Our cable crews cut copper and aluminium power cable in trenches and switchrooms, where a long lever cutter won't fit.
We need a hand-held ratchet cable cutter that one person can carry and work.

1. It cuts cable up to 32 mm across, and goes on to a run at any point, without a free end. Steel wire is excluded. The cables are dead, so no insulation rating is needed.
2. The heaviest cable resists the edges with about 10 kN. The squeeze must stay under 400 N, with the hand near the ends of the handles.
3. The grips should span no more than 90 mm under the hand when a working squeeze begins.
4. Cut ends must enter a connector without dressing.
5. The user can break off a cut at any point and take the tool away, without other tools.
6. It is no longer than 300 mm in any position of the jaws, and weighs no more than 750 g.
7. It lasts for 5,000 cuts of the heaviest cable. The crew takes up blade wear with a spanner and a screwdriver.
8. The handles stay shut while it is carried. It meets damp and dust, and is wiped with oil after use.
9. We expect to buy 8,000 a year, at a works cost of no more than 60 euros.
10. The maker is a hand-tool works, used to hardened steel. It has no dipping line for plastics, and its fitters assemble at the bench with simple jigs.

---

**Ten kilonewtons from one hand**

The cable sits against the eye of the blade pivot. With an eye of 6.75 mm radius and a 32 mm cable, its centre lies 6.75 + 16 = 22.75 mm from the pivot, say 23 mm. The cut therefore needs 10 kN × 23 mm = 230 N·m on the moving blade. At 400 N the tool must multiply the hand's force at least 25 times.

The simplest layout hangs the handle on the blade pivot and lets its pawl push the blade round directly. Within 300 mm the hand can be about 190 mm from that pivot, so the ratio is 190/23 = 8 and the squeeze is 1,200 N. I give the handle its own pin instead, 53 mm behind the blade pivot, and let a short crank on it push a toothed rim.

The rim has a tip radius of 46.1 mm and teeth every 3.05 degrees, which is 2.45 mm. The crank is 9 mm long. One tooth takes about 17 degrees of handle, and with the hand 140 mm behind the handle pin the mean ratio is (17/3.05) × (140/23) = 34. It is lowest at the end of the squeeze. There the push can pass 7.7 mm from the handle pin and 37 mm from the blade pivot, so the ratio is (140/7.7) × (37/23) = 29 and the hand gives about 340 N. Friction at 0.1 in the handle pin and the pawl pin adds about 25 N.

That crank costs hand span. The handle must open to about 19 degrees before the pawl catches the next tooth, and the grips then span about 100 mm at their middle. A 12 mm crank would bring this close to 90 mm, but the ratio would fall to 22 and the squeeze would rise to about 460 N. I put the force first, so the span is still too wide. Before release, the sector and both pawls need finer teeth, with more of them sharing the load, and slimmer grips must sit closer together, with no less room for the fingers between them, to bring it down to 90 mm under the hand. The model still has the coarser teeth and the thicker grips, set further apart. Whether the smaller teeth share the load evenly enough for 5,000 cuts is still to be tested.

**A hook that takes a cable from the side**

An edge closing on an anvil would flatten the strands. I use two edges that pass each other, each with one flat face and one 37 degree bevel, 0.04 mm apart. The fixed blade is a hook with a throat 33 mm wide. The moving blade is a sector that swings right out of the way, so the hook goes over a cable in mid-run. Both are 7 mm thick behind the edge.

The pivot screw has a 7 mm shoulder that ends 0.5 mm inside the fixed blade. The M6 lock nut thus clamps the blades and not the shoulder, and a spanner takes up wear. A screwed cover over the rim leaves it 0.16 mm of play, so the sector can't lift away under load.

**Two pawls on small teeth**

The push on the teeth is 230 N·m over 37 to 40 mm, about 6 kN. A tooth is 0.9 mm deep and 5 mm thick, so its flank offers about 5 mm². One tooth alone would see 1,200 MPa, three sharing evenly 400 MPa. The drive pawl therefore has three teeth. It also rocks by about 2.5 degrees on the sector during the stroke, which would pass the whole load from one end of a straight row to the other. I crown the row: the front flank is relieved by 4 degrees, the middle one by 1 degree, and the last tooth is set back 0.02 mm.

Coarser teeth would be stronger, but each would need more handle travel, and the span is already too wide.

A second pawl holds the sector while the handle returns. A pivoted one would need a pin, an eye and an arm where the drive pawl already works. Mine slides in a channel in the fixed blade, whose wall takes the load. The two pawls then sit only five teeth apart, and both are engaged on a 32 mm cable.

To break off a cut, the user squeezes to unload the holding pawl and pushes a slide on the cover by 3 mm. A pocket in the slide draws the holding pawl out by a small pin, and a fork does the same for the drive pawl as the handles are eased open. The openings are wider than the pins, so the slide stays still during pumping.

The pawl pin runs in a curved window in the fixed blade. The window's ends stop the handle after 26.5 degrees of travel, so neither the grips nor the springs act as stops.

**Steel where the load is, strip elsewhere**

The blades are oil-hardening O1 tool steel at 55 HRC. Milling the hook from a 15 mm slab would turn much of it into chips. At 8,000 a year forging dies pay, and they ask for 5 degrees of draft and stock for grinding. The sector is forged too. Its teeth are broached, and its bevel ends in a 4 mm radius, because the cut pulls on that neck.

Solid handles would weigh about 95 g more each and take the tool to some 840 g. Mine are channels pressed from 2 mm C45 strip. They share one cross-section along their length and one grip, which saves tooling. At 400 N the moving handle sees about 160 MPa beside its lock notch. Its ears carry the pins, so that handle is hardened. The cover is C45 as well, hardened for its threads and tracks.

The pawls, pivot screw, handle pin and pawl pin are 42CrMo4, hardened. With no dipping line, the grips are TPE mouldings, stripped off a core and stretched over barbs on the handles.

I blacken the steel. Zinc at 8 µm a face would use 32 µm of the 40 µm clearance round each pin. Black finish needs oil, which the crew applies anyway.

Washer, nuts, cover and guide screws, circlip, riveting pins and grooved pins are bought to standard. A torsion spring opens the handles, and a bail of 1.6 mm spring wire drops into a notch to hold them shut.

**Closing the head against a wound spring**

1. The fixed handle goes over the tang, and its two pins are peened.
2. The lift pins go into the pawls, the slide is riveted to the cover, and the main spring and its guide are screwed into the moving handle.
3. Sector, pivot screw, washer and lock nut follow, and the gap is set. The pawls are laid in.
4. The moving handle is held against its spring by a slave pin while the pawl pin and the two small springs drop in.
5. The cover closes over them. The handle pin pushes the slave pin out, and the circlip and cover screws follow.
6. The bail and the grips go on last.

**Check against the brief**

1. 32 mm cable, from the side: met at nominal sizes only, and narrowly. The mouth is 33 mm wide, and the holding pawl first catches at an opening of 32.3 mm. The forging and grinding tolerances must still be set against that 0.3 mm.
2. Squeeze under 400 N: about 365 N by calculation with greased pins, before the few newtons of the return spring; to be tested.
3. Span of 90 mm: missed. It is about 100 mm at mid grip, and about 115 mm where the hand gives the force above.
4. Clean ends: to be tested. The 0.04 mm gap serves this.
5. Breaking off: not yet shown. At nominal sizes the drive pawl clears the teeth by only about 0.34 mm with the handles shut. The play and tolerances of slide, pins and pawl have to be added up, and the slide must lift the pawl further if they use up that clearance.
6. Length: met, 246 mm with the sector half closed and 275 mm with its nose fully forward, against 300 mm. Mass: met, 650 g against 750 g.
7. Life: not shown, and to be tested. I estimate some ten thousand of the heaviest cuts, but no fatigue sum backs this yet. It has to be done for the weak spots below, counting every stroke of 5,000 cuts. Wear take-up: met, by the lock nut and the slotted screw.
8. Locked carrying: met by the bail. Damp and dust: to be tested, and dependent on the oil.
9. Cost: not costed. The works must price the parts and the fitting at 8,000 a year against the 60 euros. Forged blanks, pressed handles, a shared grip and standard fasteners serve it.
10. The maker's limits: met. Nothing is dipped, and the hardest fitting step needs one slave pin.

The weak spots follow from the small head. On the heaviest cable the tooth roots, the 1.7 mm wall round the handle pin and the pivot eyes are stressed above their fatigue limit, so life is finite. A 400 N squeeze on a jam brings teeth and wall about to yield. Both stay open: the wall must be thickened, and more teeth must share the push. The crown only works if the broach holds the pitch to 0.01 mm, which the maker has to confirm. A stroke stopped just at the click loads the foot of the holding pawl's channel hard; the stress at its 1 mm radius is still to be calculated. The main spring's toe passes within 0.1 mm of the tang at full squeeze, so it must be shortened. The bail must be hooked in back end first, or it loses part of its grip; the fitters' instructions must say so.

design.py (build123d, millimetres) builds the pieces and their assembly, and ends with product, the parts list, where each made piece names the folder of its shop programs. Its other words: bodies: what moves as one, the first standing still; joins: how the copies of a body hold; joints: a tree, each at 0 in the pose drawn; stops: copies that meet at the end of a range; followers: pushed along until they touch; springs: their two ends; order: each copy with the way it comes from, and how far; show: about six seconds of the product at work; stands: false if it is held, hung or bolted down; bends: pressed aside as the other moves; in_place: wound, tied or threaded where it sits; yearly: how many are made in a year; spec: the ratings, loads, sizes and flows of such a product.

FILE: design.py
"""Ratchet cable cutter for copper and aluminium cable up to 32 mm."""
from math import cos, degrees, radians, sin, tan

from build123d import *


def polar(radius, angle, centre=(0, 0)):
    return (centre[0] + radius * cos(radians(angle)), centre[1] + radius * sin(radians(angle)))


def on(place, x=0, y=0):
    """A point of a piece, in the head's frame."""
    return tuple((place * Pos(x, y)).position)[:2]


# The head's origin is the blade pivot, on the shear plane. Outlines are lists of corners: (x, y, radius).
BLADE_T, RIM_T, PAD_T, PAWL_T, SHEET = 7, 5, 7, 5, 2  # thicknesses
GAP, PLAY, LOOSE, FIT = 0.04, 0.1, 0.2, 0.04  # between the blades, beside the pawls, beside pressed strip, off each pin
ROOM = PAWL_T + 2 * PLAY  # between fixed blade and cover
COVER_TOP, STEP_H = ROOM + SHEET, SHEET + 2 * LOOSE + PLAY
MIDDLE, WIDE = (ROOM - BLADE_T) / 2, BLADE_T + ROOM + 2 * (LOOSE + SHEET)  # of the handles
FRONT, BACK = MIDDLE + WIDE / 2, MIDDLE - WIDE / 2
FLOOR = 16.5  # the pivot screw's tip, below the shear plane

# Pivots, all greased
PIVOT, HINGE, EYE_R = (0, 0), (-52, 7.7), 6.75
PIVOT_D, PIN_D = 7, 5  # the screw's shoulder and the handle pin
CRANK_D, CRANK_END_D = 6, 5  # the drive pawl's pin; its flush end lies 1 beyond the cover's edge
CRANK_R, CRANK_ANGLE = 9, 151  # near the line of centres, so that the pawl turns with the sector and its teeth share the load
CRANK = polar(CRANK_R, CRANK_ANGLE, HINGE)
SQUEEZE, OPEN = -3.5, 23  # the handle's travel: one tooth, with some to spare at each end

# Cutting edges
BEVEL, LAND = 37, 0.2
THROAT_R, THROAT_ANGLE, MOUTH_ANGLE = 16.5, 135.5, 177  # the forged mouth is 1 wider than the cable
THROAT, MOUTH_R = polar(EYE_R + THROAT_R, THROAT_ANGLE), EYE_R + 2 * THROAT_R
HOLLOW_R, HOLLOW_ANGLE, SWEEP_R, SWEEP_END, BEVEL_END = 10.6, 126, 21.5, 137, 270
RUN_OUT_R = 4  # the sector's bevel ends in this radius, on the loaded neck of its eye
HOLLOW = polar(EYE_R + HOLLOW_R, HOLLOW_ANGLE)
SWEEP = polar(SWEEP_R - HOLLOW_R, 0, HOLLOW)
SECTOR_BEVEL = [(SWEEP, SWEEP_R, 65, 180), (HOLLOW, HOLLOW_R, 180, BEVEL_END)]  # centre, radius, from, to
HOOK_BEVEL = [(THROAT, THROAT_R, -24, 215)]  # on the back

# Sector
TIP_R, TEETH, PITCH, LAST_TOOTH, NOSE_ANGLE, HEEL_ANGLE = 46.1, 48, 3.05, 225.9, 82, -44
TOOTH_H, FLANK, RAMP, ROOT_R = 1.07, 25, 57, 0.3
HEEL = [polar(TIP_R, LAST_TOOTH), (-30.3, -32.2, 1.6), (-24.4, -35.9, 5.5), polar(EYE_R, HEEL_ANGLE)]
NOSE = [(6.2, 39.8), (7.8, 41.3, 1), polar(TIP_R, NOSE_ANGLE)]
PAD_R, PAD_EDGE, PAD_CORNER, PAD_CHAMFER, SPOT_R = 40.5, 2.6, 4.5, 0.6, 7.2

# Pawls. The holding pawl slides in a channel right behind the drive pawl, so that both catch on 32 mm cable
PAWL_TEETH, PAWL_BACK, PAWL_FLANK_L = 3, 52, 1.7
DRIVE_GAP, HOLD_GAP = 26, 31  # where each pawl's front tooth lies, counted from the sector's last tooth
# The drive pawl rocks a little on the sector, so its teeth are crowned, all by one broach, and none takes the load alone
DRIVE_CROWN = [(4, 0), (1, 0), (0, 0.02)]  # from the front tooth: the flank's relief angle, and the tooth's set-back
PAWL_EYE_R = 4.2
DRIVE_BODY = [(-55, 14.5, 3), polar(PAWL_EYE_R, -10, CRANK), polar(PAWL_EYE_R, 133, CRANK), (-43.4, 33.4, 2.9)]
HOLD_ANGLE, HOLD_W, HOLD_L, HOLD_CORNER, HOLD_CHAMFER = 114, 7, 12.3, 1, 0.7  # it slides along its teeth's flanks
HOLD = Location(polar(TIP_R, 136), HOLD_ANGLE)
DRIVE_PIN, HOLD_PIN, LIFT_PIN_D = (-43.6, 28.3), on(HOLD, 9.5, -0.5), 2.5
LIFT_PIN_L, LEAD_IN = 8, 0.3
DRIVE_SEAT, HOLD_SEAT = ((-48.8, 25.5), 120, 11), (on(HOLD, HOLD_L, 0.8), HOLD_ANGLE, 7)  # a spring's foot, direction and length
SPRING_D, SPRING_WIRE, SEAT_W, SEAT_R = 3.2, 0.35, 4.8, 1.05
SEAT_FLARE = 16  # the drive pawl's spring leans as the pawl strokes, so both its seats open to one side
BLADE_SEATS = [(polar(length, angle, foot), angle + 180, length, flare) for (foot, angle, length), flare in ((DRIVE_SEAT, SEAT_FLARE), (HOLD_SEAT, 0))]
DRIVE_SPRING, HOLD_SPRING = (14.5, 12), (9.2, 7)  # free length, coils

# Fixed blade
DRAFT, PARTING, HOOK_START = 5, -1.2, -35
HOOK = [polar(EYE_R, HOOK_START), (17.4, 12.8, 15), (17.4, 47.9, 29.5), (-59, 53.4, 1.5), (-59.3, 48.7, 1.5), (-89.3, 50.8, 3),
        (-90.6, 32.2, 3), (-65.2, 30.3, 2), (-65.2, 1.9, 3), (*polar(MOUTH_R, MOUTH_ANGLE), 1.5)]
RELIEF, RELIEF_W, RELIEF_DEEP, RELIEF_LEAN = [(-17.5, 43), (4.3, 35.3), (10.1, 16.6)], 7.4, 1, 20
CHANNEL = [(*on(HOLD, x, side * (HOLD_W + PLAY) / 2), r) for x, side, r in ((2.2, -1, 0.6), (16, -1, 2.1), (16, 1, 2.1), (-0.7, 1, 0.3))]
POCKET = [(-27.5, 60), (-27.5, 38.1, 1), *CHANNEL, (-38.2, 27.4, 0.6), (-44.1, 36.4, 3), (-61.5, 20.5, 2.5), (-72, 20.5)]
BOSS = [(-47.8, -3), (-46.2, 11.9, 2), (-56.2, 11.9, 4.2), (-56.2, -3)]  # backs the handle pin up to the front ear
POCKET_FOOT_R, WINDOW_W = 1, CRANK_D + 0.6

# Cover and release slide
COVER = [(-58.9, 53.4, 1), (-62.4, 3.7, 1.5), (-52, 1.9, 10), (-44.8, 1.9, 2), (-38, 15, 10), (-23.6, 37.4, 8), (-23.4, 51, 11)]
STEP = [(-75, -15), (-25, -15), (-25, 7.3), (-54.5, 25, 6), (-75, 25.7)]
STEP_LEAN, STEP_R, COVER_R = 30, 0.5, 41
COVER_SCREWS, M4, M4_CLEAR, COVER_SCREW_L = [(-53.4, 49.3), (-47.2, 39.6)], 4, 4.3, 14  # from the back; the second, under the slide
LIFT_WINDOW = [(-40.8, 29.9, 1.5), (-44.5, 33.4, 1.5), (-49.5, 26.4, 1.5), (-45.2, 23.2, 1.5)]  # its inner edge stops the drive pawl
STUD, SLIDE_ANGLE, SLIDE_TRAVEL, SLOT_W, SLOT_L = (-38.4, 36.2), 146, 3, 5.8, 9.6
HOLD_LIFT, LIFT_POCKET = SLIDE_TRAVEL * cos(radians(SLIDE_ANGLE - HOLD_ANGLE)) - PLAY, 5.2
LIP, LIP_ANGLE, LIP_W, LIP_H = (-51.2, 41.7), 65, 19, 8
SLIDE = [polar(-LIP_W / 2, LIP_ANGLE, LIP), (-53.7, 32.4, 1), (-53.2, 26.5, 5), (-48, 21.8, 3), (-37.3, 21.2, 2.5),
         (-24.3, 39, 11), (-30.2, 49.7, 8), polar(LIP_W / 2, LIP_ANGLE, LIP)]
FORK_W = 5.6  # wide, so that the slide frees the holding pawl before it meets a loaded drive pawl
FORK, FORK_ANGLE = (-43.6, 28.8), 56
SLIDE_RIVET, COVER_RIVET = (-30.3, 44.3), (-46.3, 45.2)
RIVET_D, RIVET_HEAD_D, RIVET_HEAD_H, DIMPLE_D, RECESS_DEEP = 2.5, 4, 1.1, 3.2, 1.2  # the head that guides, and the recess that takes it
SLIDE_Z, SLIDE_TOP = COVER_TOP + PLAY / 2, COVER_TOP + SHEET + LOOSE  # its underside; under the stud's head

# Handles: x towards the head and y towards the spine, from the front hole
FIXED = Location((-71.4, 41.2, MIDDLE), (0, 0, -4))
MOVING = Location((-72.9, 10, MIDDLE), (0, 0, 2.5)) * Rot(X=180)
SPINE, SPINE_R, HOLE_PITCH, SPARE_HOLE_D = 12.2, 4, 14, 4.8
TANG_PIN_D, TANG_HEAD_D = 5, 6
SHANK = [(30, SPINE, WIDE), (-19, SPINE, WIDE), (-23, SPINE, 11.4)]  # x, spine, width
TAIL = [SHANK[-1], (-35, 11.9, 11.3), (-60, 10.1, 11), (-85, 9.4, 10.7), (-110, 10.2, 10.4), (-135, 13, 10.1), (-152, 14.2, 9.9)]
EDGE = [(-150, 16), (-150, -0.7, 4), (-110, -6.4, 200), (-85, -7.2, 200), (-41, -6.5, 40), (-18.5, -10.7, 30),
        (-6.7, -11.2, 1), (-4.5, -5.9, 2), (1.9, -8.5, 1), (-1.1, -11.4, 0.4)]  # ends in the hooked notch
BARBS, BARB, STRETCH = [(-50, -6.2), (-72, -6.6)], [(0, 0), (-6, 0), (0, -1.3, 0.4)], 0.4  # they keep the grip on
FIXED_END = [(10.8, -11.6, 1), (10.8, 16)]
EARS = [(17, -11.2, 4), (28, -2, 6), (28, 8.8, 3.5), (18.5, 8.8, 1.5), (18.5, 16)]  # under the cover
GRIP = [  # x, inner edge, outer edge, thickness, corner radius
    (-25.5, -10.8, 13.5, 15.5, 3), (-31, -10.5, 13.9, 15.5, 3.4), (-35.5, -9.9, 14.6, 15.5, 3.7), (-39.5, -9.3, 16.1, 15.5, 4),
    (-43.5, -9, 16.8, 15.5, 4.2), (-47.5, -8.9, 15.6, 15.5, 4.4), (-51.5, -8.9, 13.5, 15.5, 4.5), (-57, -9.1, 12.3, 15.5, 4.5),
    (-66, -9.4, 11.7, 15.4, 4.5), (-80, -9.7, 11.3, 15.2, 4.5), (-95, -9.7, 11.4, 15, 4.5), (-110, -8.8, 12.2, 14.8, 4.5),
    (-125, -7.1, 14, 14.6, 4.5), (-138, -5.2, 15.9, 14.5, 4.5), (-146, -4, 16.7, 14.4, 4.5), (-151, -2.7, 16.2, 13.6, 4.5),
    (-154, -0.6, 14.4, 11, 4), (-155.6, 2, 11.8, 7, 2.8), (-156.2, 4.7, 9, 2.6, 1)]

# Main spring and lock bail
GUIDE_D, COIL_R, COIL_WIRE, COIL_PITCH, COILS, COIL_TOP, PRELOAD = 7.8, 5.1, 1.8, 2.05, 4, 4.1, 55
HANDLE_LEG, BLADE_LEG = (18.7, 15.1), (14, 81.8)  # length, direction
TOE_R, TOE_BEND, TOE_L = 5, 55, 1.5
WIND = 360 * COILS + BLADE_LEG[1] - HANDLE_LEG[1]
BAIL, BAIL_ANGLE, BAIL_L, BAIL_WIRE, BAIL_R, BAIL_SWING = (-57.6, 28.2), 209, 18.2, 1.6, 2, -27.5
BAIL_W, BAIL_HOLE_D, BAIL_DEEP, BAIL_CLEAR_D = WIDE + 2 * BAIL_R + 0.4, 2, 2.5, 3.6
KINK_AT, KINK_ANGLE, DETENT_D, DETENT_DEEP, DETENT_L = 5.8, 33, 2, 0.4, 10  # the back leg clicks into a groove, locked and parked

# Round pieces: z = 0 under the head
SCREW_HEAD_D, SCREW_HEAD_H, SCREW_SLOT_W, SCREW_SLOT_H, M6_BLANK = 10, 3.5, 1.2, 1.6, 5.35
SCREW_Z, SCREW_L, TAKE_UP = RIM_T + 2 * GAP, 21.5, 0.5  # the shoulder ends inside the fixed blade, so the lock nut sets the gap
SHOULDER = SCREW_Z + BLADE_T - TAKE_UP
HINGE_HEAD, HINGE_GRIP = [(2.3, 1.6, 12), (4.6, 0.8, 0.5), (4.6, 0)], COVER_TOP + STEP_H - BACK + PLAY  # grip: head to circlip
CLIP_D, CLIP_W, CLIP_T, PIN_END = 4.8, 0.7, 0.6, 2  # groove to DIN 471 for 5 mm
STUD_HEAD_D, STUD_HEAD_H, STUD_L = 8.5, 2.6, SLIDE_TOP - COVER_TOP
STUD_D, STUD_TAIL_D, STUD_DIMPLE_D = 5.5, 3.5, 4.7  # riveted into the cover
GUIDE_L, M3_CLEAR, GUIDE_SCREW_L = WIDE - 2 * SHEET - FIT, 3.4, 22  # a spacer on an M3 screw and lock nut
COLLAR_D, COLLAR_T = 10.5, 1.6  # keeps the coil's leg well on the blade's edge
WASHER_T = 1.6  # M6 washer and lock nut on the back

UP, DOWN = (Align.CENTER, Align.CENTER, Align.MIN), (Align.CENTER, Align.CENTER, Align.MAX)


def round_off(sketch, corners):
    for x, y, radius in (c for c in corners if len(c) == 3):
        fillet(sketch.vertices().sort_by_distance((x, y, 0))[0], radius)


def outline(corners):
    with BuildSketch() as sketch:
        Polygon(*[c[:2] for c in corners], align=None)
        round_off(sketch, corners)
    return sketch.sketch


def drafted(sketch, parting, low, high, angle=DRAFT):
    """A forged outline: widest at the parting, leaning in towards both dies."""
    with BuildPart() as part:
        extrude(sketch, parting - low, taper=angle)
        mirror(about=Plane.XY, mode=Mode.REPLACE)
        if high > parting:
            extrude(sketch, high - parting, taper=angle)
    return Pos(0, 0, parting) * part.part


def bevel(arcs, up):
    """What the wheel takes from a blade behind the arcs of its edge."""
    low, high, reach = up * LAND, up * (LAND + 8), 8 / tan(radians(BEVEL))
    with BuildPart() as ground:
        for centre, radius, start, end in arcs:
            with BuildSketch(Plane(centre, x_dir=polar(1, start), z_dir=polar(1, start - 90))):
                Polygon((radius - 2, low), (radius, low), (radius + reach, high), (radius - 2, high), align=None)
            revolve(axis=Axis(centre, (0, 0, 1)), revolution_arc=end - start)
    return ground.part


def run_out():
    """The round end of the sector's bevel: a groove that runs up its slope."""
    edge, slope = (*polar(HOLLOW_R, BEVEL_END, HOLLOW), LAND), (*polar(1, BEVEL_END), tan(radians(BEVEL)))
    with BuildPart() as groove:
        with BuildSketch(Plane(edge, x_dir=polar(1, BEVEL_END + 90), z_dir=slope)):
            SlotCenterPoint((0, 2 * RUN_OUT_R), (0, RUN_OUT_R), 2 * RUN_OUT_R)
            split(bisect_by=Plane.YZ)
        extrude(amount=2 * PAD_T, both=True)
    return groove.part


def hook_outline():
    with BuildSketch() as sketch:
        with BuildLine():
            Polyline(*[c[:2] for c in HOOK])
            CenterArc(PIVOT, MOUTH_R, MOUTH_ANGLE, THROAT_ANGLE - MOUTH_ANGLE)
            CenterArc(THROAT, THROAT_R, THROAT_ANGLE, -180)
            CenterArc(PIVOT, EYE_R, THROAT_ANGLE, 360 + HOOK_START - THROAT_ANGLE)
        make_face()
        round_off(sketch, HOOK)
    return sketch.sketch


def pocket_outline():
    """All that lies at the shear plane: the room of sector and pawls."""
    with BuildSketch() as sketch:
        add(outline([*POCKET, (-72, -12), (25, -12), (25, 60)]))
        add(outline(BOSS), mode=Mode.SUBTRACT)
    return sketch.sketch


def seat_outline(floor, angle, length, flare):
    """The notch that takes one end of a pawl spring, from its floor outward; its right wall leans by flare."""
    half, lean = SEAT_W / 2, length * tan(radians(flare))
    return Location(floor, angle) * outline([(0, half, SEAT_R), (0, -half, SEAT_R), (length, -half - lean), (length, half)])


def window_outline():
    """The pawl pin's curved window, open to the rear; its ends stop the handle."""
    spare = degrees((WINDOW_W - CRANK_D) / 2 / CRANK_R)
    with BuildSketch() as sketch:
        with BuildLine(mode=Mode.PRIVATE) as path:
            CenterArc(HINGE, CRANK_R, CRANK_ANGLE + SQUEEZE + spare, OPEN - SQUEEZE - 2 * spare)
        SlotArc(path.edge(), WINDOW_W)
        with Locations(path.edge() @ 1):
            Rectangle(WINDOW_W, WINDOW_W, align=(Align.MAX, Align.CENTER))
    return sketch.sketch


def relief_outline():
    with BuildSketch() as sketch:
        with BuildLine(mode=Mode.PRIVATE) as path:
            ThreePointArc(*RELIEF)
        SlotArc(path.edge(), RELIEF_W)
    return sketch.sketch


TANG_PINS, GUIDE = [on(FIXED), on(FIXED, -HOLE_PITCH)], on(MOVING)


def make_fixed_blade():
    with BuildPart() as blade:
        add(drafted(hook_outline(), PARTING, -BLADE_T, ROOM))
        with BuildPart(mode=Mode.SUBTRACT) as pocket:
            extrude(pocket_outline(), ROOM)
            fillet(pocket.edges().group_by(Axis.Z)[0], POCKET_FOOT_R)
        for seat in BLADE_SEATS:
            extrude(seat_outline(*seat), ROOM, mode=Mode.SUBTRACT)
        add(drafted(relief_outline(), 0, -RELIEF_DEEP, 0, RELIEF_LEAN), mode=Mode.SUBTRACT)
        extrude(window_outline(), -BLADE_T, mode=Mode.SUBTRACT)
        add(bevel(HOOK_BEVEL, -1), mode=Mode.SUBTRACT)
        for centres, d in [([PIVOT], PIVOT_D), ([HINGE], PIN_D), (COVER_SCREWS, M4_CLEAR), (TANG_PINS, TANG_PIN_D)]:
            with Locations(*centres):
                Hole(d / 2)
        with Locations((*BAIL, ROOM), (*BAIL, -BLADE_T)):
            Cylinder(BAIL_HOLE_D / 2, 2 * BAIL_DEEP, mode=Mode.SUBTRACT)
        for angle in (BAIL_ANGLE, BAIL_ANGLE + BAIL_SWING):
            with Locations(Plane((*BAIL, DETENT_DEEP - BLADE_T - DETENT_D / 2), z_dir=polar(1, angle))):
                Cylinder(DETENT_D / 2, DETENT_L, align=UP, mode=Mode.SUBTRACT)
    return blade.part


def vee(back, flank=FLANK):
    """The point of a vee whose round end lies in the root behind a tooth at (TIP_R, 0)."""
    def to_centre(lean, steep):
        return Vector(polar(ROOT_R / sin(radians(lean + steep) / 2), (lean - steep) / 2))
    return Vector(TIP_R - TOOTH_H, TOOTH_H * tan(radians(FLANK))) + to_centre(RAMP, FLANK) - to_centre(back, flank)


ROOT = tuple(vee(RAMP))[:2]
TOOTH_GAP = [polar(1.7, -FLANK, ROOT), polar(2.7, RAMP, ROOT), (*ROOT, ROOT_R)]


def sector_outline():
    with BuildSketch() as sketch:
        with BuildLine():
            Polyline(*[c[:2] for c in HEEL])
            CenterArc(PIVOT, EYE_R, HEEL_ANGLE, HOLLOW_ANGLE - HEEL_ANGLE)
            CenterArc(HOLLOW, HOLLOW_R, HOLLOW_ANGLE + 180, -HOLLOW_ANGLE)
            edge = CenterArc(SWEEP, SWEEP_R, 180, SWEEP_END - 180)
            TangentArc(edge @ 1, NOSE[0], tangent=edge % 1)
            Polyline(*[c[:2] for c in NOSE])
            CenterArc(PIVOT, TIP_R, NOSE_ANGLE, LAST_TOOTH - NOSE_ANGLE)
        make_face()
        round_off(sketch, HEEL + NOSE)
    return sketch.sketch


def pad_outline():
    """The thick middle of the sector, which leaves the rim and the screw's seat low."""
    with BuildSketch() as sketch:
        Circle(PAD_R)
        split(bisect_by=Plane(polar(PAD_EDGE, HEEL_ANGLE), z_dir=polar(-1, HEEL_ANGLE)))
        fillet(sketch.vertices().sort_by(Axis.X)[0], PAD_CORNER)
        SlotCenterPoint(polar(6, BEVEL_END - 180), PIVOT, 2 * SPOT_R, mode=Mode.SUBTRACT)
        fillet(sketch.vertices().sort_by_distance(polar(SPOT_R, 240))[0], 2)
    return sketch.sketch


def toothed_outline():
    with BuildSketch() as sketch:
        add(sector_outline())
        with PolarLocations(0, TEETH - 1, LAST_TOOTH - PITCH, -PITCH * (TEETH - 1)):
            add(outline(TOOTH_GAP), mode=Mode.SUBTRACT)
    return sketch.sketch


def make_sector():
    with BuildPart() as sector:
        extrude(pad_outline(), PAD_T)
        chamfer(sector.edges().group_by(Axis.Z)[-1], PAD_CHAMFER)
        Cylinder(TIP_R + 1, RIM_T, align=UP)
        extrude(toothed_outline(), PAD_T, mode=Mode.INTERSECT)
        add(bevel(SECTOR_BEVEL, 1), mode=Mode.SUBTRACT)
        add(run_out(), mode=Mode.SUBTRACT)
        Hole(PIVOT_D / 2)
    return sector.part


def pawl_teeth(gap, crown=((0, 0),) * PAWL_TEETH):
    """The corners of a pawl's teeth as they lie in the sector, from the front flank to the last back."""
    corners = []
    for k, (relief, set_back) in enumerate(crown):
        turn, flank = LAST_TOOTH - PITCH * (gap - k), FLANK - relief
        tip = polar(set_back, turn + RAMP, tuple(vee(PAWL_BACK, flank).rotate(Axis.Z, turn)))
        corners += [(*polar(PAWL_FLANK_L, turn - flank, tip), ROOT_R), (*tip, ROOT_R)]
    return [corners[0][:2], *corners[1:], polar(4, turn + PAWL_BACK, tip)]


def drive_outline():
    with BuildSketch() as sketch:
        add(outline(pawl_teeth(DRIVE_GAP, DRIVE_CROWN) + DRIVE_BODY))
        with Locations(CRANK):
            Circle(PAWL_EYE_R)
        add(seat_outline(*DRIVE_SEAT, SEAT_FLARE), mode=Mode.SUBTRACT)
    return Pos(-Vector(CRANK)) * sketch.sketch


def hold_outline():
    with BuildSketch() as sketch:
        with Locations((HOLD_L, 0)):
            RectangleRounded(2 * HOLD_L, HOLD_W, HOLD_CORNER, align=(Align.MAX, Align.CENTER))
        behind = [on(HOLD, 2 * HOLD_L, HOLD_W), on(HOLD, 2 * HOLD_L, -HOLD_W)]
        add(HOLD.inverse() * outline(pawl_teeth(HOLD_GAP) + behind), mode=Mode.INTERSECT)
    return sketch.sketch


def hold_section():
    """Its lower edges clear the channel's round foot."""
    with BuildSketch() as sketch:
        Rectangle(HOLD_W, PAWL_T, align=(Align.CENTER, Align.MIN))
        chamfer(sketch.vertices().group_by(Axis.Y)[0], HOLD_CHAMFER)
    return sketch.sketch


def make_drive_pawl():
    with BuildPart() as pawl:
        extrude(drive_outline(), PAWL_T, dir=(0, 0, 1))
        Hole(CRANK_D / 2)
        with Locations(Vector(*DRIVE_PIN, PAWL_T) - CRANK):
            CounterSinkHole(LIFT_PIN_D / 2, LIFT_PIN_D / 2 + LEAD_IN, counter_sink_angle=90)
    return pawl.part


def make_holding_pawl():
    with BuildPart() as pawl:
        extrude(Plane.YZ * hold_section(), HOLD_L, both=True)
        extrude(hold_outline(), PAWL_T, dir=(0, 0, 1), mode=Mode.INTERSECT)
        with Locations((*on(HOLD.inverse(), *HOLD_PIN), PAWL_T)):
            CounterSinkHole(LIFT_PIN_D / 2, LIFT_PIN_D / 2 + LEAD_IN, counter_sink_angle=90)
    return pawl.part

def cover_form(level):
    """The block under the cover's lower (0) or upper (SHEET) face."""
    with BuildPart() as form:
        with Locations((-45, 25, level)):
            Box(90, 110, 10, align=DOWN)
        with BuildSketch(Plane.XY.offset(level)):
            add(outline(STEP))
            offset(amount=(level - SHEET) * tan(radians(STEP_LEAN)))
        extrude(amount=STEP_H, taper=STEP_LEAN)
        for z, radius in ((level, STEP_R + SHEET - level), (level + STEP_H, STEP_R + level)):
            edges = form.edges().filter_by_position(Axis.Z, z - 0.01, z + 0.01)
            fillet(edges.filter_by_position(Axis.Y, 10, 30).filter_by_position(Axis.X, -70, -30), radius)
    return form.part


def cover_outline():
    with BuildSketch() as sketch:
        add(outline(COVER))
        Circle(COVER_R, mode=Mode.SUBTRACT)
    return sketch.sketch


def track(start, angle, travel, d, side):
    """A slot in which a pin of diameter d travels from end to end, with play at each side."""
    with BuildSketch() as sketch:
        with Locations(Location(polar(travel / 2, angle, start), angle)):
            SlotOverall(travel + d + FIT, d + 2 * side)
    return sketch.sketch


def cover_slots():
    """The track that guides and stops the slide's rivet, and the windows of the two lift pins."""
    return [track(SLIDE_RIVET, SLIDE_ANGLE, SLIDE_TRAVEL, RIVET_HEAD_D, PLAY),
            track(polar(-2 * LOOSE, HOLD_ANGLE, HOLD_PIN), HOLD_ANGLE, HOLD_LIFT + 3 * LOOSE, LIFT_PIN_D, LOOSE), outline(LIFT_WINDOW)]


def make_cover():
    with BuildPart() as cover:
        extrude(cover_outline(), SHEET + STEP_H)
        add(cover_form(SHEET), mode=Mode.INTERSECT)
        add(cover_form(0), mode=Mode.SUBTRACT)
        for centres, d in [([HINGE], PIN_D + PLAY), (COVER_SCREWS, M4), ([BAIL], BAIL_CLEAR_D)]:
            with Locations(*centres):
                Hole(d / 2)
        for centre, d, dimple in [(STUD, STUD_TAIL_D, STUD_DIMPLE_D), (COVER_RIVET, RIVET_D, DIMPLE_D)]:
            with Locations(Pos(*centre) * Rot(X=180)):
                CounterSinkHole(d / 2, dimple / 2, counter_sink_angle=90)
        for slot in cover_slots():
            extrude(slot, SHEET, dir=(0, 0, 1), mode=Mode.SUBTRACT)
    return cover.part


def slide_outline():
    with BuildSketch() as sketch:
        add(outline(SLIDE))
        with Locations(Location(polar((SLOT_W - SLOT_L) / 2, SLIDE_ANGLE, STUD), SLIDE_ANGLE)):
            SlotOverall(SLOT_L, SLOT_W, mode=Mode.SUBTRACT)
        with Locations(Location(FORK, FORK_ANGLE)):
            SlotCenterPoint((-6, 0), (0, 0), FORK_W, mode=Mode.SUBTRACT)
    return sketch.sketch


def slide_recesses():
    """In the slide's underside: a groove for the cover's rivet, and a pocket whose inner wall lifts the holding pawl, which ratchets freely in it."""
    with BuildSketch() as pocket:
        with Locations(Location(HOLD_PIN, HOLD_ANGLE) * Pos(-LIFT_PIN_D / 2 - PLAY, LIFT_PIN_D / 2 + PLAY)):
            RectangleRounded(LIFT_POCKET, LIFT_POCKET, LIFT_PIN_D / 2 + PLAY, align=(Align.MIN, Align.MAX))
    return [track(polar(LOOSE, SLIDE_ANGLE, COVER_RIVET), SLIDE_ANGLE + 180, SLIDE_TRAVEL + 2 * LOOSE, RIVET_HEAD_D, PLAY / 2), pocket.sketch]


def make_release_slide():
    with BuildPart() as slide:
        extrude(slide_outline(), SHEET)
        with BuildSketch(Plane(LIP, x_dir=polar(1, LIP_ANGLE + 90), z_dir=polar(1, LIP_ANGLE))):  # thumb lip
            add(outline([(0, 0), (2 * SHEET, 0, 2 * SHEET), (2 * SHEET, LIP_H), (SHEET, LIP_H), (SHEET, SHEET, SHEET), (0, SHEET)]))
        extrude(amount=LIP_W / 2, both=True)
        for recess in slide_recesses():
            extrude(recess, RECESS_DEEP, mode=Mode.SUBTRACT)
        with Locations((*SLIDE_RIVET, SHEET)):
            CounterSinkHole(RIVET_D / 2, DIMPLE_D / 2, counter_sink_angle=90)
    return slide.part


def channel(inset, stations=(SHANK, TAIL)):
    """The solid inside a handle's outer (0) or inner (SHEET) face."""
    with BuildPart() as form:
        for rows in stations:
            for x, spine, width in rows:
                with BuildSketch(Plane.YZ.offset(x)):
                    with Locations((spine - inset, 0)):
                        RectangleRounded(36 - inset, width - 2 * inset, SPINE_R - inset, align=(Align.MAX, Align.CENTER))
            loft(ruled=rows is SHANK)
    return form.part


def handle(end, holes):
    with BuildPart() as part:
        with BuildSketch():
            add(outline(EDGE + end))
            with Locations(*BARBS):
                add(outline(BARB))
        extrude(amount=WIDE, both=True)
        add(channel(0), mode=Mode.INTERSECT)
        add(channel(SHEET), mode=Mode.SUBTRACT)
        for centre, lower_d, upper_d in holes:
            with Locations(centre):
                Cylinder(lower_d / 2, WIDE, align=DOWN, mode=Mode.SUBTRACT)
                Cylinder(upper_d / 2, WIDE, align=UP, mode=Mode.SUBTRACT)
    return part.part


# Each hole: centre, diameter in the handle's -z wall and in its +z wall
FIXED_HOLES = [((x, 0), TANG_PIN_D, TANG_PIN_D) for x in (0, -HOLE_PITCH)]
MOVING_HOLES = [((0, 0), M3_CLEAR, M3_CLEAR), ((-HOLE_PITCH, 0), SPARE_HOLE_D, SPARE_HOLE_D),
                (on(MOVING.inverse(), *HINGE), PIN_D, PIN_D), (on(MOVING.inverse(), *CRANK), CRANK_D, CRANK_END_D)]


def make_fixed_handle():
    with BuildPart() as part:
        add(handle(FIXED_END, FIXED_HOLES))
        with Locations(*[Rot(X=side) * Pos(*centre, WIDE / 2) for centre, *_ in FIXED_HOLES for side in (0, 180)]):
            CounterSinkHole(TANG_PIN_D / 2, TANG_HEAD_D / 2, SHEET, 90)
    return part.part


def make_moving_handle():
    return handle(EARS, MOVING_HOLES)


def grip_body():
    with BuildPart() as body:
        for x, inner, outer, thick, radius in GRIP:
            half, lean, back = thick / 2, thick / 60, min(1.3 * radius, 0.42 * thick)
            with BuildSketch(Plane.YZ.offset(x)):
                add(outline([(inner, 0), (inner + lean, -half, radius), (outer - lean, -half, back),
                             (outer, 0), (outer - lean, half, back), (inner + lean, half, radius)]))
        loft()
    return body.part


def grip_core():
    """The grip's bore, smaller all round than the handle that it is stretched over."""
    with BuildPart() as core:
        extrude(Pos(FIT, STRETCH) * outline(EDGE + FIXED_END), WIDE, both=True)
        add(channel(STRETCH, [TAIL]), mode=Mode.INTERSECT)
    return core.part


def make_grip():
    with BuildPart() as grip:
        add(grip_body())
        add(grip_core(), mode=Mode.SUBTRACT)
    return grip.part


def revolved(profile):
    """A round piece from its half section, top down: (radius, z, corner radius)."""
    with BuildPart() as part:
        with BuildSketch(Plane.XZ):
            add(outline([(0, profile[0][1]), *profile, (0, profile[-1][1])]))
        revolve(axis=Axis.Z)
    return part.part


def make_pivot_screw():
    head, shank = SCREW_HEAD_D / 2, (PIVOT_D - FIT) / 2
    with BuildPart() as part:  # M6 for the lock nut
        add(revolved([(head, SCREW_HEAD_H, 1), (head, 0), (shank, 0), (shank, -SHOULDER), (M6_BLANK / 2, -SHOULDER),
                      (M6_BLANK / 2, -SHOULDER - 1), (3, -SHOULDER - 1), (3, -SCREW_L)]))
        with Locations((0, 0, SCREW_HEAD_H)):
            Box(SCREW_HEAD_D, SCREW_SLOT_W, SCREW_SLOT_H, align=DOWN, mode=Mode.SUBTRACT)
    return part.part


def make_handle_pin():
    shank, tip = (PIN_D - FIT) / 2, -HINGE_GRIP - PIN_END
    return revolved([*HINGE_HEAD, (shank, 0), (shank, -HINGE_GRIP), (CLIP_D / 2, -HINGE_GRIP), (CLIP_D / 2, -HINGE_GRIP - CLIP_W),
                     (shank, -HINGE_GRIP - CLIP_W), (shank, tip + 0.4), (shank - 0.4, tip)])


def make_pawl_pin():
    shank, end = (CRANK_D - FIT) / 2, (CRANK_END_D - FIT) / 2
    return revolved([(shank, 0), (shank, 0.2 + SHEET - WIDE), (shank - 0.2, SHEET - WIDE), (end, SHEET - WIDE), (end, 0.3 - WIDE), (end - 0.3, -WIDE)])


def peened(d, dimple, end):
    """The half section of a tail that is riveted flush into a countersink."""
    return [(d / 2, end + (dimple - d) / 2), (dimple / 2, end)]


STUD_BODY = [(STUD_HEAD_D / 2, STUD_HEAD_H, 0.8), (STUD_HEAD_D / 2, 0), (STUD_D / 2, 0), (STUD_D / 2, -STUD_L), (STUD_TAIL_D / 2, -STUD_L)]
RIVET_BODY = [(RIVET_HEAD_D / 2, RIVET_HEAD_H, 0.2), (RIVET_HEAD_D / 2, 0), (RIVET_D / 2, 0)]
STUD_TAIL = peened(STUD_TAIL_D, STUD_DIMPLE_D, -STUD_L - SHEET)
RIVET_TAIL = [*peened(RIVET_D, DIMPLE_D, -SHEET), (0.9, -SHEET), (0.3, 0.5 - SHEET)]  # with the punch's dent


def make_release_stud():
    return revolved(STUD_BODY + STUD_TAIL)


def make_guide_rivet():
    return revolved(RIVET_BODY + RIVET_TAIL)


def make_spring_guide():
    with BuildPart() as guide:
        Cylinder(GUIDE_D / 2, GUIDE_L, align=UP)
        Cylinder(COLLAR_D / 2, COLLAR_T, align=UP)
        Hole(M3_CLEAR / 2)
    return guide.part


def coil(length):
    with BuildPart() as spring:
        Cylinder(SPRING_D / 2, length, align=UP)
        Hole(SPRING_D / 2 - SPRING_WIRE)
    return spring.part


def make_pawl_spring():
    return coil(DRIVE_SEAT[2])


def make_holding_spring():
    return coil(HOLD_SEAT[2])


def wire(path, d):
    with BuildPart() as part:
        with BuildSketch(Plane(path @ 0, z_dir=path % 0)):
            Circle(d / 2)
        sweep(path=path)
    return part.part


def spring_legs():
    """The main spring's leg in the handle, from its tip, and its leg on the blade, to its tip."""
    with BuildLine() as first:
        start = polar(COIL_R, HANDLE_LEG[1] - 90)
        Line(polar(-HANDLE_LEG[0], HANDLE_LEG[1], start), start)
    with BuildLine(Plane.XY.offset(-COIL_PITCH * WIND / 360)) as second:
        leg = PolarLine(polar(COIL_R, BLADE_LEG[1] - 90), *BLADE_LEG)
        toe = JernArc(leg @ 1, leg % 1, TOE_R, TOE_BEND)
        Line(toe @ 1, toe @ 1 + (toe % 1) * TOE_L)
    return first.wire(), second.wire()


def make_main_spring():
    drop, wall = COIL_PITCH * WIND / 360, COIL_WIRE + FIT
    with BuildPart() as spring:
        with Locations((0, 0, -drop / 2)):
            Cylinder(COIL_R + wall / 2, drop + wall)
            Hole(COIL_R - wall / 2)
        add([wire(leg, COIL_WIRE) for leg in spring_legs()])
    return spring.part


# The front end bottoms in its hole, and the back leg's kink presses into its groove
KINK_Z = DETENT_DEEP - BLADE_T - MIDDLE - BAIL_WIRE / 2 + BAIL_R / cos(radians(KINK_ANGLE)) - BAIL_R
KINK_SLOPE = tan(radians(KINK_ANGLE))
BAIL_PATH = [(0, ROOM - BAIL_DEEP - MIDDLE), (0, BAIL_W / 2), (BAIL_L, BAIL_W / 2), (BAIL_L, -BAIL_W / 2),
             (KINK_AT + (KINK_Z + BAIL_W / 2) / KINK_SLOPE, -BAIL_W / 2), (KINK_AT, KINK_Z), (0, KINK_Z - KINK_AT * KINK_SLOPE),
             (0, BAIL_DEEP - DETENT_DEEP - BLADE_T - MIDDLE)]


def make_lock_bail():
    with BuildLine(Plane.XZ) as path:
        FilletPolyline(*BAIL_PATH, radius=BAIL_R)
    return wire(path.wire(), BAIL_WIRE)


# Standard parts
def grooved_pin(d, length):
    with BuildPart() as pin:
        Cylinder(d / 2, length, align=DOWN)
        chamfer(pin.edges().filter_by(GeomType.CIRCLE), d / 20)
    return pin.part


def make_tang_pin():
    tail = peened(TANG_PIN_D, TANG_HEAD_D, -WIDE / 2)
    return revolved([(radius, -z) for radius, z in tail[::-1]] + tail)


def make_cover_screw():
    with BuildPart() as screw:
        add(revolved([(3.5, 4, 0.4), (3.5, 0), (M4 / 2, 0), (M4 / 2, -COVER_SCREW_L)]))
        with BuildSketch(Plane.XY.offset(4)):
            RegularPolygon(1.5, 6, major_radius=False)
        extrude(amount=-2.2, mode=Mode.SUBTRACT)
    return screw.part


def make_guide_screw():
    with BuildPart() as screw:
        add(revolved([(2.8, 2.4, 1.4), (2.8, 0), (1.5, 0), (1.5, -GUIDE_SCREW_L)]))
        with Locations((0, 0, 2.4)):
            Box(3, 0.8, 1.5, align=DOWN, mode=Mode.SUBTRACT)
            Box(0.8, 3, 1.5, align=DOWN, mode=Mode.SUBTRACT)
    return screw.part


def make_washer():
    with BuildPart() as washer:
        Cylinder(6, WASHER_T, align=UP)
        Hole(3.2)
    return washer.part


def lock_nut(d, flats, thread, height):
    with BuildPart() as nut:
        with BuildSketch():
            RegularPolygon(flats / 2, 6, major_radius=False)
        extrude(amount=thread)
        add(revolved([(0.47 * flats, height, 0.07 * flats), (0.47 * flats, 0)]))
        Hole(d / 2)
    return nut.part


def make_circlip():
    with BuildPart() as ring:
        with BuildSketch():
            with Locations((0, 0.2)):
                Circle(3.3)
            with Locations((0, -3.2)):
                RectangleRounded(5.4, 3.2, 0.8)
                Rectangle(1.2, 5, mode=Mode.SUBTRACT)
            Circle(CLIP_D / 2, mode=Mode.SUBTRACT)
            with Locations((-1.65, -3.6), (1.65, -3.6)):
                Circle(0.5, mode=Mode.SUBTRACT)
        extrude(amount=CLIP_T)
    return ring.part


def at(point, z=0, angle=0):
    return Location((*point, FLOOR + z), (0, 0, angle))


if __name__ == "__main__":
    head, over, grip, rivet = at(PIVOT), Rot(X=180), make_grip(), make_guide_rivet()
    assembly = Compound(children=[
        head * make_fixed_blade(),  # Fixed blade-1
        at(PIVOT, GAP) * make_sector(),  # Sector blade-1
        at(PIVOT, SCREW_Z, 90) * make_pivot_screw(),  # Pivot screw-1
        at(PIVOT, -BLADE_T) * over * make_washer(),  # Washer-1
        at(PIVOT, -BLADE_T - WASHER_T) * over * lock_nut(6, 10, 5.2, 7),  # Lock nut-1
        head * FIXED * make_fixed_handle(),  # Fixed handle-1
        head * MOVING * make_moving_handle(),  # Moving handle-1
        *[head * place * grip for place in (FIXED, MOVING)],  # Grip
        *[at(centre, MIDDLE) * make_tang_pin() for centre in TANG_PINS],  # Tang pin
        at(PIVOT, ROOM) * make_cover(),  # Cover-1
        *[at(centre, -BLADE_T) * over * make_cover_screw() for centre in COVER_SCREWS],  # Cover screw
        at(PIVOT, SLIDE_Z) * make_release_slide(),  # Release slide-1
        at(STUD, SLIDE_TOP) * make_release_stud(),  # Release stud-1
        at(SLIDE_RIVET, SLIDE_Z) * over * rivet,  # Guide rivet-1
        at(COVER_RIVET, COVER_TOP) * rivet,  # Guide rivet-2
        at(HINGE, COVER_TOP + STEP_H) * make_handle_pin(),  # Handle pin-1
        at(HINGE, COVER_TOP + STEP_H - HINGE_GRIP - CLIP_T, -90) * make_circlip(),  # Circlip-1
        at(CRANK, PLAY) * make_drive_pawl(),  # Drive pawl-1
        at(PIVOT, PLAY) * HOLD * make_holding_pawl(),  # Holding pawl-1
        at(CRANK, FRONT) * make_pawl_pin(),  # Pawl pin-1
        at(DRIVE_PIN, SLIDE_Z + SHEET) * grooved_pin(LIFT_PIN_D, LIFT_PIN_L),  # Lift pin-1
        at(HOLD_PIN, SLIDE_Z + RIVET_HEAD_H - PLAY / 2) * grooved_pin(LIFT_PIN_D, LIFT_PIN_L),  # Lift pin-2
        at(DRIVE_SEAT[0], ROOM / 2, DRIVE_SEAT[1]) * Rot(Y=90) * make_pawl_spring(),  # Pawl spring-1
        at(HOLD_SEAT[0], ROOM / 2, HOLD_SEAT[1]) * Rot(Y=90) * make_holding_spring(),  # Holding spring-1
        at(GUIDE, COIL_TOP) * make_main_spring(),  # Main spring-1
        at(GUIDE, FRONT - SHEET - GUIDE_L) * make_spring_guide(),  # Spring guide-1
        at(GUIDE, FRONT) * make_guide_screw(),  # Guide screw-1
        at(GUIDE, BACK) * over * lock_nut(3, 5.5, 2.4, 4),  # Guide nut-1
        at(BAIL, MIDDLE, BAIL_ANGLE) * make_lock_bail(),  # Lock bail-1
    ])


def xyz(point, z=0):
    return [*point, FLOOR + z]


def made(folder, material, **more):
    return {"folder": folder, "material": material, "finish": "blackened steel", **more}


def bought(name, **more):
    return {"bought": name, "finish": "blackened steel", **more}


def hinge(name, carrier, point, **more):
    return {"name": name, "type": "hinge", "on": carrier, "moves": name, "at": xyz(point), "axis": [0, 0, 1], **more}


def slider(name, point, z, angle, travel, **more):
    return {"name": name, "type": "slide", "on": "frame", "moves": name, "at": xyz(point, z), "axis": [*polar(1, angle), 0], "range": travel, **more}


def put(way, travel, *copies):
    return {"put": list(copies), "from": way, "travel": travel}


def move(seconds, **joints):
    return {"move": joints, "seconds": seconds}


ABOVE, BELOW = [0, 0, 1], [0, 0, -1]
LIFTED = {"drive pawl": 4.4, "holding pawl": HOLD_LIFT}
LIFTED_OPEN, DROPPED_OPEN = {**LIFTED, "drive pawl": -16}, {"drive pawl": -21, "holding pawl": -PLAY}  # with the handles open
LEG_TIPS = [list(Vector(xyz(GUIDE, COIL_TOP)) + leg @ end) for leg, end in zip(spring_legs(), (0, 1))]
product = {
    "name": "Ratchet cable cutter", "yearly": 8000, "stands": False,
    "pieces": {
        "Fixed blade": made("fixed_blade", "tool steel O1"),
        "Sector blade": made("sector", "tool steel O1"),
        "Fixed handle": made("fixed_handle", "steel C45"),
        "Moving handle": made("moving_handle", "steel C45"),
        "Grip": made("grip", "TPE", finish="#a8121a plastic"),
        "Cover": made("cover", "steel C45"),
        "Release slide": made("release_slide", "structural steel S355"),
        "Drive pawl": made("drive_pawl", "alloy steel 42CrMo4"),
        "Holding pawl": made("holding_pawl", "alloy steel 42CrMo4"),
        "Pivot screw": made("pivot_screw", "alloy steel 42CrMo4"),
        "Handle pin": made("handle_pin", "alloy steel 42CrMo4"),
        "Pawl pin": made("pawl_pin", "alloy steel 42CrMo4"),
        "Release stud": made("release_stud", "cold-heading steel C10C", set=True),
        "Guide rivet": made("guide_rivet", "cold-heading steel C10C", set=True),
        "Spring guide": made("spring_guide", "free-cutting steel 11SMnPb30"),
        "Pawl spring": made("pawl_spring", "spring steel"),
        "Holding spring": made("holding_spring", "spring steel"),
        "Main spring": made("main_spring", "spring steel"),
        "Lock bail": made("lock_bail", "spring steel", flexible=True),
        "Washer": bought("ISO7089 M6"),
        "Lock nut": bought("ISO7040 M6"),
        "Cover screw": bought("ISO4762 M4x14"),
        "Guide screw": bought("ISO7045 M3x22"),
        "Guide nut": bought("ISO10511 M3"),
        "Circlip": bought("shaft circlip DIN 471 5 x 0.6, groove 4.8 x 0.7", material="spring steel", grams=0.07, flexible=True),
        "Tang pin": bought("riveting pin 5 x 18, steel, DIN 7341", material="mild steel", grams=2.7, set=True),
        "Lift pin": bought("grooved pin 2.5 x 8, steel, DIN 1473", material="mild steel", grams=0.3),
    },
    "bodies": {
        "frame": ["Fixed blade-1"],
        "sector": ["Sector blade-1"],
        "handle": ["Moving handle-1", "Grip-2", "Pawl pin-1", "Spring guide-1", "Guide screw-1", "Guide nut-1"],
        "drive pawl": ["Drive pawl-1", "Lift pin-1"],
        "holding pawl": ["Holding pawl-1", "Lift pin-2"],
        "release": ["Release slide-1", "Guide rivet-1"],
        "lock": ["Lock bail-1"],
    },

    "joins": [["Tang pin-1", "Fixed handle-1", "stake"], ["Tang pin-2", "Fixed handle-1", "stake"], ["Release stud-1", "Cover-1", "stake"],
              ["Guide rivet-1", "Release slide-1", "stake"], ["Guide rivet-2", "Cover-1", "stake"],
              ["Lift pin-1", "Drive pawl-1", "press"], ["Lift pin-2", "Holding pawl-1", "press"], ["Circlip-1", "Handle pin-1", "snap"],
              ["Grip-1", "Fixed handle-1", "snap"], ["Grip-2", "Moving handle-1", "snap"]],
    "joints": [
        hinge("lock", "frame", BAIL, range=[BAIL_SWING, 0], after={"handle": SQUEEZE}, holds_by=["Lock bail-1", "Fixed blade-1"]),
        hinge("handle", "frame", HINGE, range=[SQUEEZE, OPEN], after={"lock": BAIL_SWING}),
        # The drive pawl turns the sector a tooth a stroke; the release is needed only to turn it back
        hinge("sector", "frame", PIVOT, after={**LIFTED, "release": SLIDE_TRAVEL}, holds_by=["Holding pawl-1", "Sector blade-1"]),
        hinge("drive pawl", "handle", CRANK, range=[-21, 10]),
        slider("holding pawl", HOLD_PIN, ROOM / 2, HOLD_ANGLE, [-PLAY, HOLD_LIFT + PLAY]),
        slider("release", STUD, COVER_TOP, SLIDE_ANGLE, [0, SLIDE_TRAVEL], after=LIFTED),
    ],
    "stops": [*[{"joint": "handle", "at": end, "between": ["Pawl pin-1", "Fixed blade-1"]} for end in (SQUEEZE, OPEN)],
              *[{"joint": "release", "at": end, "between": ["Guide rivet-1", "Cover-1"]} for end in (0, SLIDE_TRAVEL)],
              {"joint": "holding pawl", "at": -PLAY, "between": ["Lift pin-2", "Release slide-1"]},
              {"joint": "lock", "at": BAIL_SWING, "between": ["Lock bail-1", "Fixed handle-1"]},
              {"joint": "lock", "at": 0, "between": ["Lock bail-1", "Moving handle-1"]}],
    "followers": [{"joint": "drive pawl", "between": ["Drive pawl-1", "Sector blade-1"], "toward": -1},
                  {"joint": "holding pawl", "between": ["Holding pawl-1", "Sector blade-1"], "toward": -1}],
    "bends": [["Lock bail-1", "Fixed blade-1"]],
    "springs": [*[{"copy": copy, "from": [body, xyz(foot, ROOM / 2)], "to": ["frame", xyz(polar(length, angle, foot), ROOM / 2)]}
                  for copy, body, (foot, angle, length) in (("Pawl spring-1", "drive pawl", DRIVE_SEAT), ("Holding spring-1", "holding pawl", HOLD_SEAT))],
                {"copy": "Main spring-1", "from": ["handle", LEG_TIPS[0]], "to": ["frame", LEG_TIPS[1]]}],
    "order": [
        {"put": ["Fixed blade-1"]},
        put([*polar(1, 86), 0], 30, "Fixed handle-1"),
        put(ABOVE, 20, "Tang pin-1", "Tang pin-2"),
        {"group": "drive", "steps": [{"put": ["Drive pawl-1"]}, put(ABOVE, 10, "Lift pin-1")]},
        {"group": "hold", "steps": [{"put": ["Holding pawl-1"]}, put(ABOVE, 10, "Lift pin-2")]},
        {"group": "slide", "steps": [{"put": ["Release slide-1"]}, put(BELOW, 10, "Guide rivet-1")]},
        {"group": "lid", "steps": [{"put": ["Cover-1"]}, put(ABOVE, 10, "Guide rivet-2"), put(ABOVE, 10, "@slide"), put(ABOVE, 10, "Release stud-1")]},
        {"group": "coil", "steps": [{"put": ["Spring guide-1"]}, put(ABOVE, 15, "Main spring-1")]},
        {"group": "lever", "steps": [{"put": ["Moving handle-1"]}, put([0, 1, 0], 30, "@coil"),
                                     put(ABOVE, 25, "Guide screw-1"), put(BELOW, 10, "Guide nut-1")]},
        put(ABOVE, 15, "Sector blade-1"), put(ABOVE, 25, "Pivot screw-1"), put(BELOW, 15, "Washer-1"), put(BELOW, 15, "Lock nut-1"),
        put(ABOVE, 15, "@drive"), put(ABOVE, 15, "@hold"),
        # A slave pin holds the lever against its spring until the handle pin pushes it out
        put([0, -1, 0], 40, "@lever"), put(ABOVE, 20, "Pawl pin-1"), put(ABOVE, 10, "Pawl spring-1", "Holding spring-1"),
        put(ABOVE, 15, "@lid"), put(ABOVE, 25, "Handle pin-1"), put(BELOW, 10, "Circlip-1"), put(BELOW, 20, "Cover screw-1", "Cover screw-2"),
        {"put": ["Lock bail-1"], "in_place": "opened"},
        put([*polar(1, 175), 0], 135, "Grip-1"), put([*polar(1, 183.5), 0], 135, "Grip-2"),
    ],
    "show": [move(0.2, handle=SQUEEZE), move(0.3, lock=BAIL_SWING), move(0.4, handle=OPEN), move(0.2, release=SLIDE_TRAVEL, **LIFTED_OPEN),
             move(0.9, sector=120, **LIFTED_OPEN), move(0.2, release=0, **DROPPED_OPEN), move(0.9, sector=-17 * PITCH),
             *[step for k in (18, 19, 20) for step in (move(0.15, handle=17), move(0.45, handle=0, sector=-k * PITCH), move(0.4, handle=OPEN))],
             move(0.4, sector=-26 * PITCH)],
    "spec": {"size": [250, None, None], "grams": 650, "loads": [{"joint": "handle", "newtons": 400}]},
}
